**Kick-off: straight tube union for 1/2 in chemical lines**

Our customers build wet benches and chemical supply cabinets for chip factories. They need a straight union that joins two plastic tubes in line. Metal fittings corrode there and contaminate the wafers. The lines also have to be opened for service.

**Fits:** PFA tube, 12.70 ± 0.1 mm outside with a 1.57 mm wall, at both ends. Preparing the tube ends on site is acceptable. The tubes alone carry the union.

**Liquids:** ultrapure water, hydrofluoric, hydrochloric and sulphuric acid, hydrogen peroxide and ammonia. The outside meets their fumes and splashes.

**Pressure:** 10 bar at room temperature, 6 bar at 90 °C and 3 bar at 150 °C. Proof test at 1.5 times the room temperature figure.

**Flow and cleanliness:** at least 85% of the tube's flow area at the narrowest place. Wetted surfaces Ra 0.5 µm or smoother. The line must flush clean, with no pockets where liquid stands.

**Room:** lines run close together. Allow at most 28 mm diameter and 75 mm length, fitted.

**Fitting:** gloved hands and common metric open spanners. The joint must seal at no more than 1.5 N m, since fitters work at arm's length. It must come apart and be remade on site. One retightening after the first hot cycle is acceptable.

**Volume and cost:** 50,000 unions a year. Factory cost at most €8 each, cleaned and bagged, with tooling spread over three years.

Materials, processes and suppliers are open. Please come back with a layout, the sizes that matter, and a check against each figure above. Say plainly what still needs a test.

## Design

## What the joint has to withstand

The proof test is 15 bar. If the liquid reached the full diameter of a 13.3 mm sealing face, it would push the tube out with 1.5 MPa × 139 mm² = 210 N. The clamping force must stay above that, from a torque below 1.5 N m.

Heat is the second load. At 150 °C the pressure is low, but soft plastic creeps and the joint loses force. The union therefore needs travel left for retightening.

## How to hold a soft, slippery tube

| Option | Result |
|---|---|
| Weld | Clean, but cannot be opened |
| O-ring on the tube | Puts an elastomer in the acids and does not hold the tube |
| Ferrule gripping the outside | Two more pieces per union, which costs money; leaves a pocket around the tube's cut end |
| Tube end flared over a nose and clamped by a nut | Three pieces in all; seals at the tube's inside; the flare cannot pull out |

I choose the flare. The fitter needs hot air and a mandrel, which the brief allows. The union is one body with a nose at each end, and two identical nuts.

## PFA throughout

The body touches the liquid, so it is PFA like the tube. PVDF nuts would be stiffer and cheaper. However, PVDF melts near 170 °C, which leaves little strength at 150 °C, and strong alkalis attack it. PTFE resists everything here but cannot be injection moulded. The nuts are PFA too.

## Nose and thread inside 28 mm

The nose is 13.3 mm outside and 9.7 mm inside at its tip, so its wall is 1.8 mm and its section 65 mm². A 12 mm nose would have only 39 mm². At the 600 N worked out below it would carry 15 MPa, above PFA's yield of about 14 MPa.

At full wall thickness the flared cuff measures 13.3 + 2 × 1.57 = 16.4 mm at the tip. It has to pass through the nut's thread. An 11/16-24 thread opens only to 16.3 mm. The next size, 3/4-20 UNEF, opens to 17.7 mm. A 1 in thread would be sturdier, but with the same wall around it the nut would reach nearly 31 mm. I take 3/4-20, class 2A on the body and 2B in the nut. Its lead angle is 1.3°, so it locks itself.

The nose is 10.3 mm long and takes a flare 6.5 to 10 mm deep. A 16 mm nose would back up more of the cuff, but the union would grow to 80 mm.

## A blunt tip, so the bore stays open

A 45° cone would turn as much force inward as along the axis and narrow the bore. I round the tip to 1.2 mm and the nut's clamping edge to 0.5 mm. They first pinch the tube along a line about 30° off the axis, so most of the thrust runs down the nose's wall.

At 1.24 N m and a friction of 0.2, the force is 1,240 / (2.10 thread friction + 0.20 lead + 1.58 edge friction) = 320 N. At a friction of 0.1 it is about 600 N. The nose then carries 5 to 9 MPa.

## Where the nut stops

The clamping edge lies 17.2 mm from the nut's mouth and the nose tip 17.5 mm from the flange. In an empty nut run home, the two rounded faces still clear each other by 0.4 mm.

Stretching thins the tube's wall, by estimate to 1.46 mm. The nut then meets it 1.3 mm before the flange, or about one turn. A further quarter to third of a turn should seal the joint and leave about 1 mm for retightening, or an estimated 0.65 mm at low friction. At least 4.2 threads then engage, with a shear of about 4 MPa at 600 N.

A flange that stopped the nut earlier would prevent overtightening, but it would use up that travel. I specify a torque, but a forced nut can still narrow the bore too far. The flange must therefore stop it while at least 9.56 × √0.85 = 8.82 mm stays open. This costs some retightening travel, so how much earlier it stops and whether the travel left is enough after a hot cycle have to be tested.

## Grip for gloves and spanners

The nut's barrel is 24.4 mm across with 18 grooves, 0.6 mm deep. Behind it sits a hexagon for a 21 mm spanner. Left solid, the hexagon would be about 5.5 mm thick at its corners. Six pockets, 3.5 mm deep, leave a shell and webs of 0.85 mm at the face, which thicken toward a solid foot.

A sleeve continues past the hexagon. With it, the tube bore is 8.7 mm long behind the rounded edge, which keeps bending away from the seal. It is 12.95 mm at the outer end, so the largest tube still has 0.15 mm of play.

The body's hexagon is 18.6 mm across flats for a 19 mm spanner. It is solid and 4.55 mm thick at the flats. The loose fit in the spanner is the price of a thinner wall. Common 19 mm heads are up to about 11 mm thick. An 8.6 mm long hexagon would have only 7.8 mm of flat between its flange blends, and the thicker heads would not seat. I make it 13 mm long, which gives 12.2 mm of flat.

## Moulding instead of turning

Turned from 25 mm bar, one union would use about 110 g of PFA for 39 g of product. At 50,000 a year and €8 each, that speaks against machining. Two moulds make everything.

| Piece | Count | Material | Process | What it asks of the shape |
|---|---|---|---|---|
| Body | 1 | PFA | Injection moulding; two halves open along the axis, two slides form the middle | Noses taper 0.5° and the bore about 0.22° a side |
| Nut | 2 | PFA | Injection moulding with an unscrewing core | 0.5° on walls and bores, 5° in the pockets, grooves open at the mouth |

Each mould half forms a whole nose, so no parting line crosses a seal. Two core pins meet in the middle of the bore. They can be taken out and polished. The slides leave their seams on the flanges, the threads and two flats, which stay dry. The body's gate enters one of those flats, feeds the thickest section directly, and is milled flush.

The nut's core forms the thread, clamping edge and tube bore in one piece, so they are concentric. The grooves hold the nut while the core unscrews.

Nothing is bought in except resin and bags.

## From mould to line

1. Mould, trim and inspect one body and two nuts.
2. Wash, rinse in ultrapure water and dry in filtered air.
3. Screw both nuts on, mouth first, up to the flanges. They now shield the noses.
4. Seal in two bags.

On site, the fitter passes the tube through the nut before flaring it, because the finished flare will not pass. The cuff then goes over the nose and the nut is tightened.

## Check against the brief

| Target | Verdict |
|---|---|
| Tube 12.70 ± 0.1 mm | Met: play of 0.15 to 0.35 mm at the nut's outer end |
| Chemicals, inside and out | Met by material: all PFA |
| 10 / 6 / 3 bar | To be tested. I set ratings of 13.1 bar at 24 °C, 6.9 at 93 °C and 3.45 at 150 °C |
| Proof at 15 bar | To be tested. Freshly tightened, the 320 N clamp exceeds the 210 N thrust, but losing a third of it to creep would use up the margin; the force left after a hot cycle has to be measured. Hoop stress in the nose is 1.5 × 3.27 = 4.9 MPa, against a yield of about 14 MPa |
| Flow area 85% | 99% as moulded (9.5 mm against 9.56 mm). Tightened to torque, an estimated 96%, to be tested. Missed if forced to the flange in the worst case: an estimated 8.6 mm bore, or 81% |
| Ra 0.5 µm | To be tested on first mouldings, also at the ring in the bore where the core pins meet |
| No pockets | Missed: each flare leaves a small open groove at the nose tip. Rinsing to be tested. The nose tip must be extended inside the pinched line to fill the groove; the shape has to be worked out and may narrow the bore, so the flow area must be checked again |
| 28 mm diameter | Met: 24.4 mm |
| 75 mm length | Met: 69 mm with nuts home, about 71.6 mm at first contact with the tubes |
| Carried by the tubes alone | Met: the union weighs 39 g, so each tube carries about 0.2 N, against a clamp of 320 N |
| Seal below 1.5 N m | To be tested at 1.24 N m |
| Gloved hands, common spanners | Grip in gloves to be tested. Spanner sizes met: 19 and 21 mm, with 12.2 mm of flat on the body for heads up to about 11 mm thick |
| Remade on site | Met where the tubes can be drawn back about 10 mm to clear the noses: nuts unscrew; a leaking flare is cut off and made again, which takes spare tube length |
| €8 at 50,000 a year | Not costed. Served by moulding, identical nuts and no ferrules; resin, moulding, cleaning, bagging and two moulds spread over 150,000 unions must be priced before release |

The weak spots follow from soft material and a thin shell. At low friction the nose tip may yield a little; how much, and whether it still seals when remade, must be known before the mould is released. An open spanner is expected to dent the nut's corners at about 1.9 N m, so the shell must be thickened if a nut that has been hot takes nearly that to loosen. PFA creeps, so the nuts need retightening after the first hot cycle. Whether that one retightening is enough is to be tested over further cycles.

The model that follows does not yet have the extended nose tips or the earlier nut stop. Both hold up its release, because each changes the body's mould.

design.py (build123d, millimetres) builds the pieces and their assembly, and ends with product, the parts list, where each made piece names the folder of its shop programs. Its other words: bodies: what moves as one, the first standing still; joints: a tree, each at 0 in the pose drawn; stops: copies that meet at the end of a range; order: each copy with the way it comes from, and how far; show: about six seconds of the product at work; stands: false if it is held, hung or bolted down; comes_out: pulls right out; yearly: how many are made in a year; spec: the ratings, loads, sizes and flows of such a product.

FILE: design.py
"""Straight PFA flare union for 1/2 in tube: one body and two nuts, run home as sold."""

from math import radians, tan

from build123d import *


DRAFT = 0.5  # on the nut's walls and bores and on the noses
SLOPE = tan(radians(DRAFT))

# Thread 3/4-20 UNEF, right-hand
THREAD_D = 19.05
PITCH = 1.27
ROOT_D = 17.5
THREAD_CHAMFER = (THREAD_D - ROOT_D) / 2 * tan(radians(30))  # along the axis, at the angle of the flanks

# Body, measured from its middle
BODY_AF = 18.6
BODY_HEX_L = 13  # leaves 12.2 of flat between the blends, for a thick spanner head
HEX_BLEND = 0.4
FLANGE_D = 22.9
FLANGE_T = 1.6
NECK_L = 0.5  # thread relief
NECK_R = 0.25
STUB_L = 7.2  # neck and thread
NOSE_D = 13.3  # 1/2 in flare nose, for PFA tube 12.7 x 1.57
NOSE_L = 10.3  # seats a flare 6.5 to 10 deep with its cut end clear of the shoulder
NOSE_ROOT_R = 0.3
TIP_R = 1.2  # convex sealing face, blunt so that the nut's thrust runs down the nose's wall
BORE_D = 9.5  # in the middle, where the two core pins meet
TIP_BORE = 9.7  # meets the tube's bore of 9.56
SEAT = BODY_HEX_L / 2 + FLANGE_T
STUB_END = SEAT + STUB_L
TIP = STUB_END + NOSE_L

# Nut, measured from its mouth
BARREL_D = 24.4
BARREL_L = 18.3
SHOULDER_R = 1.2
GROOVES = 18
GROOVE_W = 2
GROOVE_DEPTH = 0.6
GROOVE_L = 14.9
NUT_AF = 20.9  # 21 mm spanner
NUT_HEX_L = 6.1
SHELL = 0.85  # wall of the hexagon, and its webs
POCKET_DEPTH = 3.5  # leaves the foot of the hexagon solid, for an open spanner
POCKET_DRAFT = 5  # thickens shell and webs toward the floor
POCKET_R = 0.4
POCKET_FLOOR_R = 0.3
SLEEVE_D = 15.9
SLEEVE_PROUD = 2
TUBE_BORE = 12.95
NUT_THREAD_L = 10
MOUTH_CHAMFER = 0.4
CUFF_BORE = 16.7  # round the flared tube end
CUFF_R = 1.2
# The nut stops on the flare, whose wall is thinner than the tube's, and keeps travel to the flange for retightening.
# In an empty nut the nose's rounded tip stands just inside the clamping edge, clear of it.
CLAMP_AT = STUB_L + NOSE_L - 0.3
CLAMP_R = 0.5  # rounded clamping edge
PARTING = BARREL_L - SHOULDER_R
HEX_TOP = BARREL_L + NUT_HEX_L
POCKET_FLOOR = HEX_TOP - POCKET_DEPTH
NUT_L = HEX_TOP + SLEEVE_PROUD

AXIS_Z = BARREL_D / 2
BODY_TURN = 30  # the body's hexagon against the nuts'


def at_height(shapes, z):
    """The faces or edges whose middle lies at z."""
    return shapes.filter_by_position(Axis.Z, z - 0.05, z + 0.05)


def make_body():
    nose_tip = (NOSE_D / 2 - TIP_R * SLOPE, TIP)
    nose_root = (nose_tip[0] + NOSE_L * SLOPE, STUB_END)
    with BuildPart() as body:
        # Half of the spanner hexagon, blended into the flange that stops the nut
        with BuildSketch():
            RegularPolygon(BODY_AF / 2, 6, major_radius=False)
        extrude(amount=BODY_HEX_L / 2)
        with BuildSketch(Plane.XY.offset(BODY_HEX_L / 2)):
            Circle(FLANGE_D / 2)
        extrude(amount=FLANGE_T)
        fillet(at_height(body.edges().filter_by(GeomType.LINE), BODY_HEX_L / 2), HEX_BLEND)
        # Neck, thread and nose
        with BuildSketch(Plane.XZ) as end:
            Polygon((0, TIP), (0, SEAT), (ROOT_D / 2, SEAT), (ROOT_D / 2, SEAT + NECK_L),
                    (THREAD_D / 2, SEAT + NECK_L + THREAD_CHAMFER), (THREAD_D / 2, STUB_END - THREAD_CHAMFER),
                    (ROOT_D / 2, STUB_END), nose_root, nose_tip, align=None)
            fillet(end.vertices().sort_by_distance(nose_tip)[0], TIP_R)
            fillet(end.vertices().sort_by_distance(nose_root)[0], NOSE_ROOT_R)
        revolve(axis=Axis.Z)
        fillet(body.edges().filter_by(GeomType.CIRCLE).sort_by_distance((ROOT_D / 2, 0, SEAT))[:2], NECK_R)
        # Bore
        with BuildSketch(Plane.XZ):
            Polygon((0, 0), (BORE_D / 2, 0), (TIP_BORE / 2, TIP), (0, TIP), align=None)
        revolve(axis=Axis.Z, mode=Mode.SUBTRACT)
        mirror(about=Plane.XY)
    return body.part


def make_nut():
    barrel_r = BARREL_D / 2
    mouth_r = barrel_r - PARTING * SLOPE
    cuff_r = CUFF_BORE / 2 + (CLAMP_AT - NUT_THREAD_L) * SLOPE
    clamp_edge = (TUBE_BORE / 2 + (NUT_L - CLAMP_AT) * SLOPE, CLAMP_AT)
    pocket_middle = POCKET_FLOOR + POCKET_DEPTH / 2
    with BuildPart() as nut:
        # Barrel with its rounded shoulder
        with BuildSketch(Plane.XZ):
            with BuildLine():
                Polyline((barrel_r - SHOULDER_R, BARREL_L), (0, BARREL_L), (0, 0), (mouth_r, 0), (barrel_r, PARTING))
                RadiusArc((barrel_r, PARTING), (barrel_r - SHOULDER_R, BARREL_L), -SHOULDER_R)
            make_face()
        revolve(axis=Axis.Z)
        # Grip grooves, open at the mouth; they also hold the nut while its threaded core unscrews
        with BuildSketch():
            with PolarLocations(mouth_r, GROOVES):
                Rectangle(2 * GROOVE_DEPTH, GROOVE_W)
        extrude(amount=GROOVE_L, mode=Mode.SUBTRACT)
        draft(nut.faces().filter_by(GeomType.PLANE).filter_by_position(Axis.Z, 1, GROOVE_L - 1), Plane.XY, -DRAFT)
        # Spanner hexagon, cored out to a shell with a web at each corner
        with BuildSketch(Plane.XY.offset(PARTING)):
            RegularPolygon(NUT_AF / 2, 6, major_radius=False)
        extrude(amount=HEX_TOP - PARTING, taper=DRAFT)
        with BuildSketch(Plane.XY.offset(HEX_TOP)):
            RegularPolygon(NUT_AF / 2 - (HEX_TOP - PARTING) * SLOPE - SHELL, 6, major_radius=False)
            with PolarLocations(0, 3, angular_range=180):
                Rectangle(BARREL_D, SHELL, mode=Mode.SUBTRACT)
        extrude(amount=-POCKET_DEPTH, mode=Mode.SUBTRACT)
        draft(at_height(nut.faces(), pocket_middle), Plane.XY.offset(HEX_TOP), POCKET_DRAFT)
        # Tube sleeve, and the round corners of the six pockets
        with BuildSketch(Plane.XY.offset(POCKET_FLOOR)):
            Circle(SLEEVE_D / 2)
        extrude(amount=NUT_L - POCKET_FLOOR, taper=DRAFT)
        fillet(at_height(nut.edges(), pocket_middle), POCKET_R)
        fillet(at_height(nut.edges(), POCKET_FLOOR), POCKET_FLOOR_R)
        # Thread, room for the flare, clamping edge and tube bore
        with BuildSketch(Plane.XZ) as room:
            Polygon((0, 0), (THREAD_D / 2 + MOUTH_CHAMFER, 0), (THREAD_D / 2, MOUTH_CHAMFER), (THREAD_D / 2, NUT_THREAD_L),
                    (cuff_r, NUT_THREAD_L + THREAD_D / 2 - cuff_r), (CUFF_BORE / 2, CLAMP_AT), clamp_edge,
                    (TUBE_BORE / 2, NUT_L), (0, NUT_L), align=None)
            fillet(room.vertices().sort_by_distance(clamp_edge)[0], CLAMP_R)
            fillet(room.vertices().sort_by_distance((CUFF_BORE / 2, CLAMP_AT))[0], CUFF_R)
        revolve(axis=Axis.Z, mode=Mode.SUBTRACT)
    return nut.part


def thread(male, start, end):
    # Class 2A on the body and 2B in the nut, both listed at the basic size without their play
    return {"male": male, "d": THREAD_D, "pitch": PITCH, "from": [0, 0, start], "to": [0, 0, end]}


def on_axis(x):
    return [x, 0, AXIS_Z]


BODY_THREADS = [thread(True, way * (SEAT + NECK_L), way * STUB_END) for way in (-1, 1)]
NUT_THREADS = [thread(False, 0, NUT_THREAD_L)]
ENDS = [("Nut-1", "left nut", -1), ("Nut-2", "right nut", 1)]
OFF = round(360 * STUB_L / PITCH)  # degrees until a nut leaves its thread
BAR_AT_C = {24: 13.1, 93: 6.9, 150: 3.45, 175: 1.9}  # the pressure rating falls with temperature
RATED_BAR = BAR_AT_C[24]
NUT_TORQUE = 1.24  # N m, on a fitted tube

if __name__ == "__main__":
    body, nut = make_body(), make_nut()
    centre = Plane(on_axis(0), x_dir=(0, 1, 0), z_dir=(1, 0, 0)).location
    assembly = Compound(children=[
        centre * Rot(0, 0, BODY_TURN) * body,  # Body-1
        centre * Rot(180, 0, 0) * Pos(0, 0, SEAT) * nut,  # Nut-1
        centre * Pos(0, 0, SEAT) * nut,  # Nut-2
    ])

product = {
    "name": "PFA flare tube union, 1/2 in",
    "yearly": 50000,
    "pieces": {
        "Body": {"folder": "body", "material": "PFA", "finish": "#c4c4c8 plastic", "threads": BODY_THREADS},
        "Nut": {"folder": "nut", "material": "PFA", "finish": "#f4f5f8 plastic", "threads": NUT_THREADS},
    },
    "bodies": {"body": ["Body-1"], **{name: [copy] for copy, name, _ in ENDS}},
    # Each thread locks itself and is held by the preload of the user's flared tube, which is not drawn
    "joints": [{"name": name, "type": "screw", "on": "body", "moves": name, "at": on_axis(way * SEAT), "axis": [way, 0, 0],
                "pitch": PITCH, "range": [0, OFF], "comes_out": True} for _, name, way in ENDS],
    # The flange stops an empty nut; in service the squeezed tube stops it about 1 earlier
    "stops": [{"joint": name, "at": 0, "between": [copy, "Body-1"]} for copy, name, _ in ENDS],
    # The nuts are screwed on over the last part of their travel
    "order": [{"put": ["Body-1"]}, *({"put": [copy], "from": [way, 0, 0], "travel": TIP - SEAT + 2} for copy, _, way in ENDS)],
    "show": [{"move": {name: angle}, "seconds": 1.5} for angle in (OFF, 0) for _, name, _ in ENDS],
    "stands": False,
    "spec": {
        "size": [2 * (SEAT + NUT_L), BARREL_D, BARREL_D],
        "grams": 39,
        # The noses seal; each nut's bore only guides its tube
        "mates": [*(["Body-1", "flare nose for 1/2 in PFA tube", on_axis(way * TIP), [way, 0, 0]] for _, _, way in ENDS),
                  *([copy, "guide bore for 1/2 in PFA tube", on_axis(way * (SEAT + NUT_L)), [way, 0, 0]] for copy, _, way in ENDS)],
        "wetted": ["Body-1"],
        "meets": ["ultrapure water", "HF", "HCl", "H2SO4", "H2O2", "NH4OH"],
        "bar": RATED_BAR,
        "bar_at_c": BAR_AT_C,
        "range_c": [0, 175],
        # From nose to nose; the two seals are made by the user's tubes
        "flows": [{"of": "water", "bar": RATED_BAR, "in": on_axis(1 - TIP), "out": on_axis(TIP - 1), "bore": 9.5}],
        "loads": [{"in": "Body-1", "bar": RATED_BAR}, *({"joint": name, "newton_metres": NUT_TORQUE} for _, name, _ in ENDS)],
    },
}
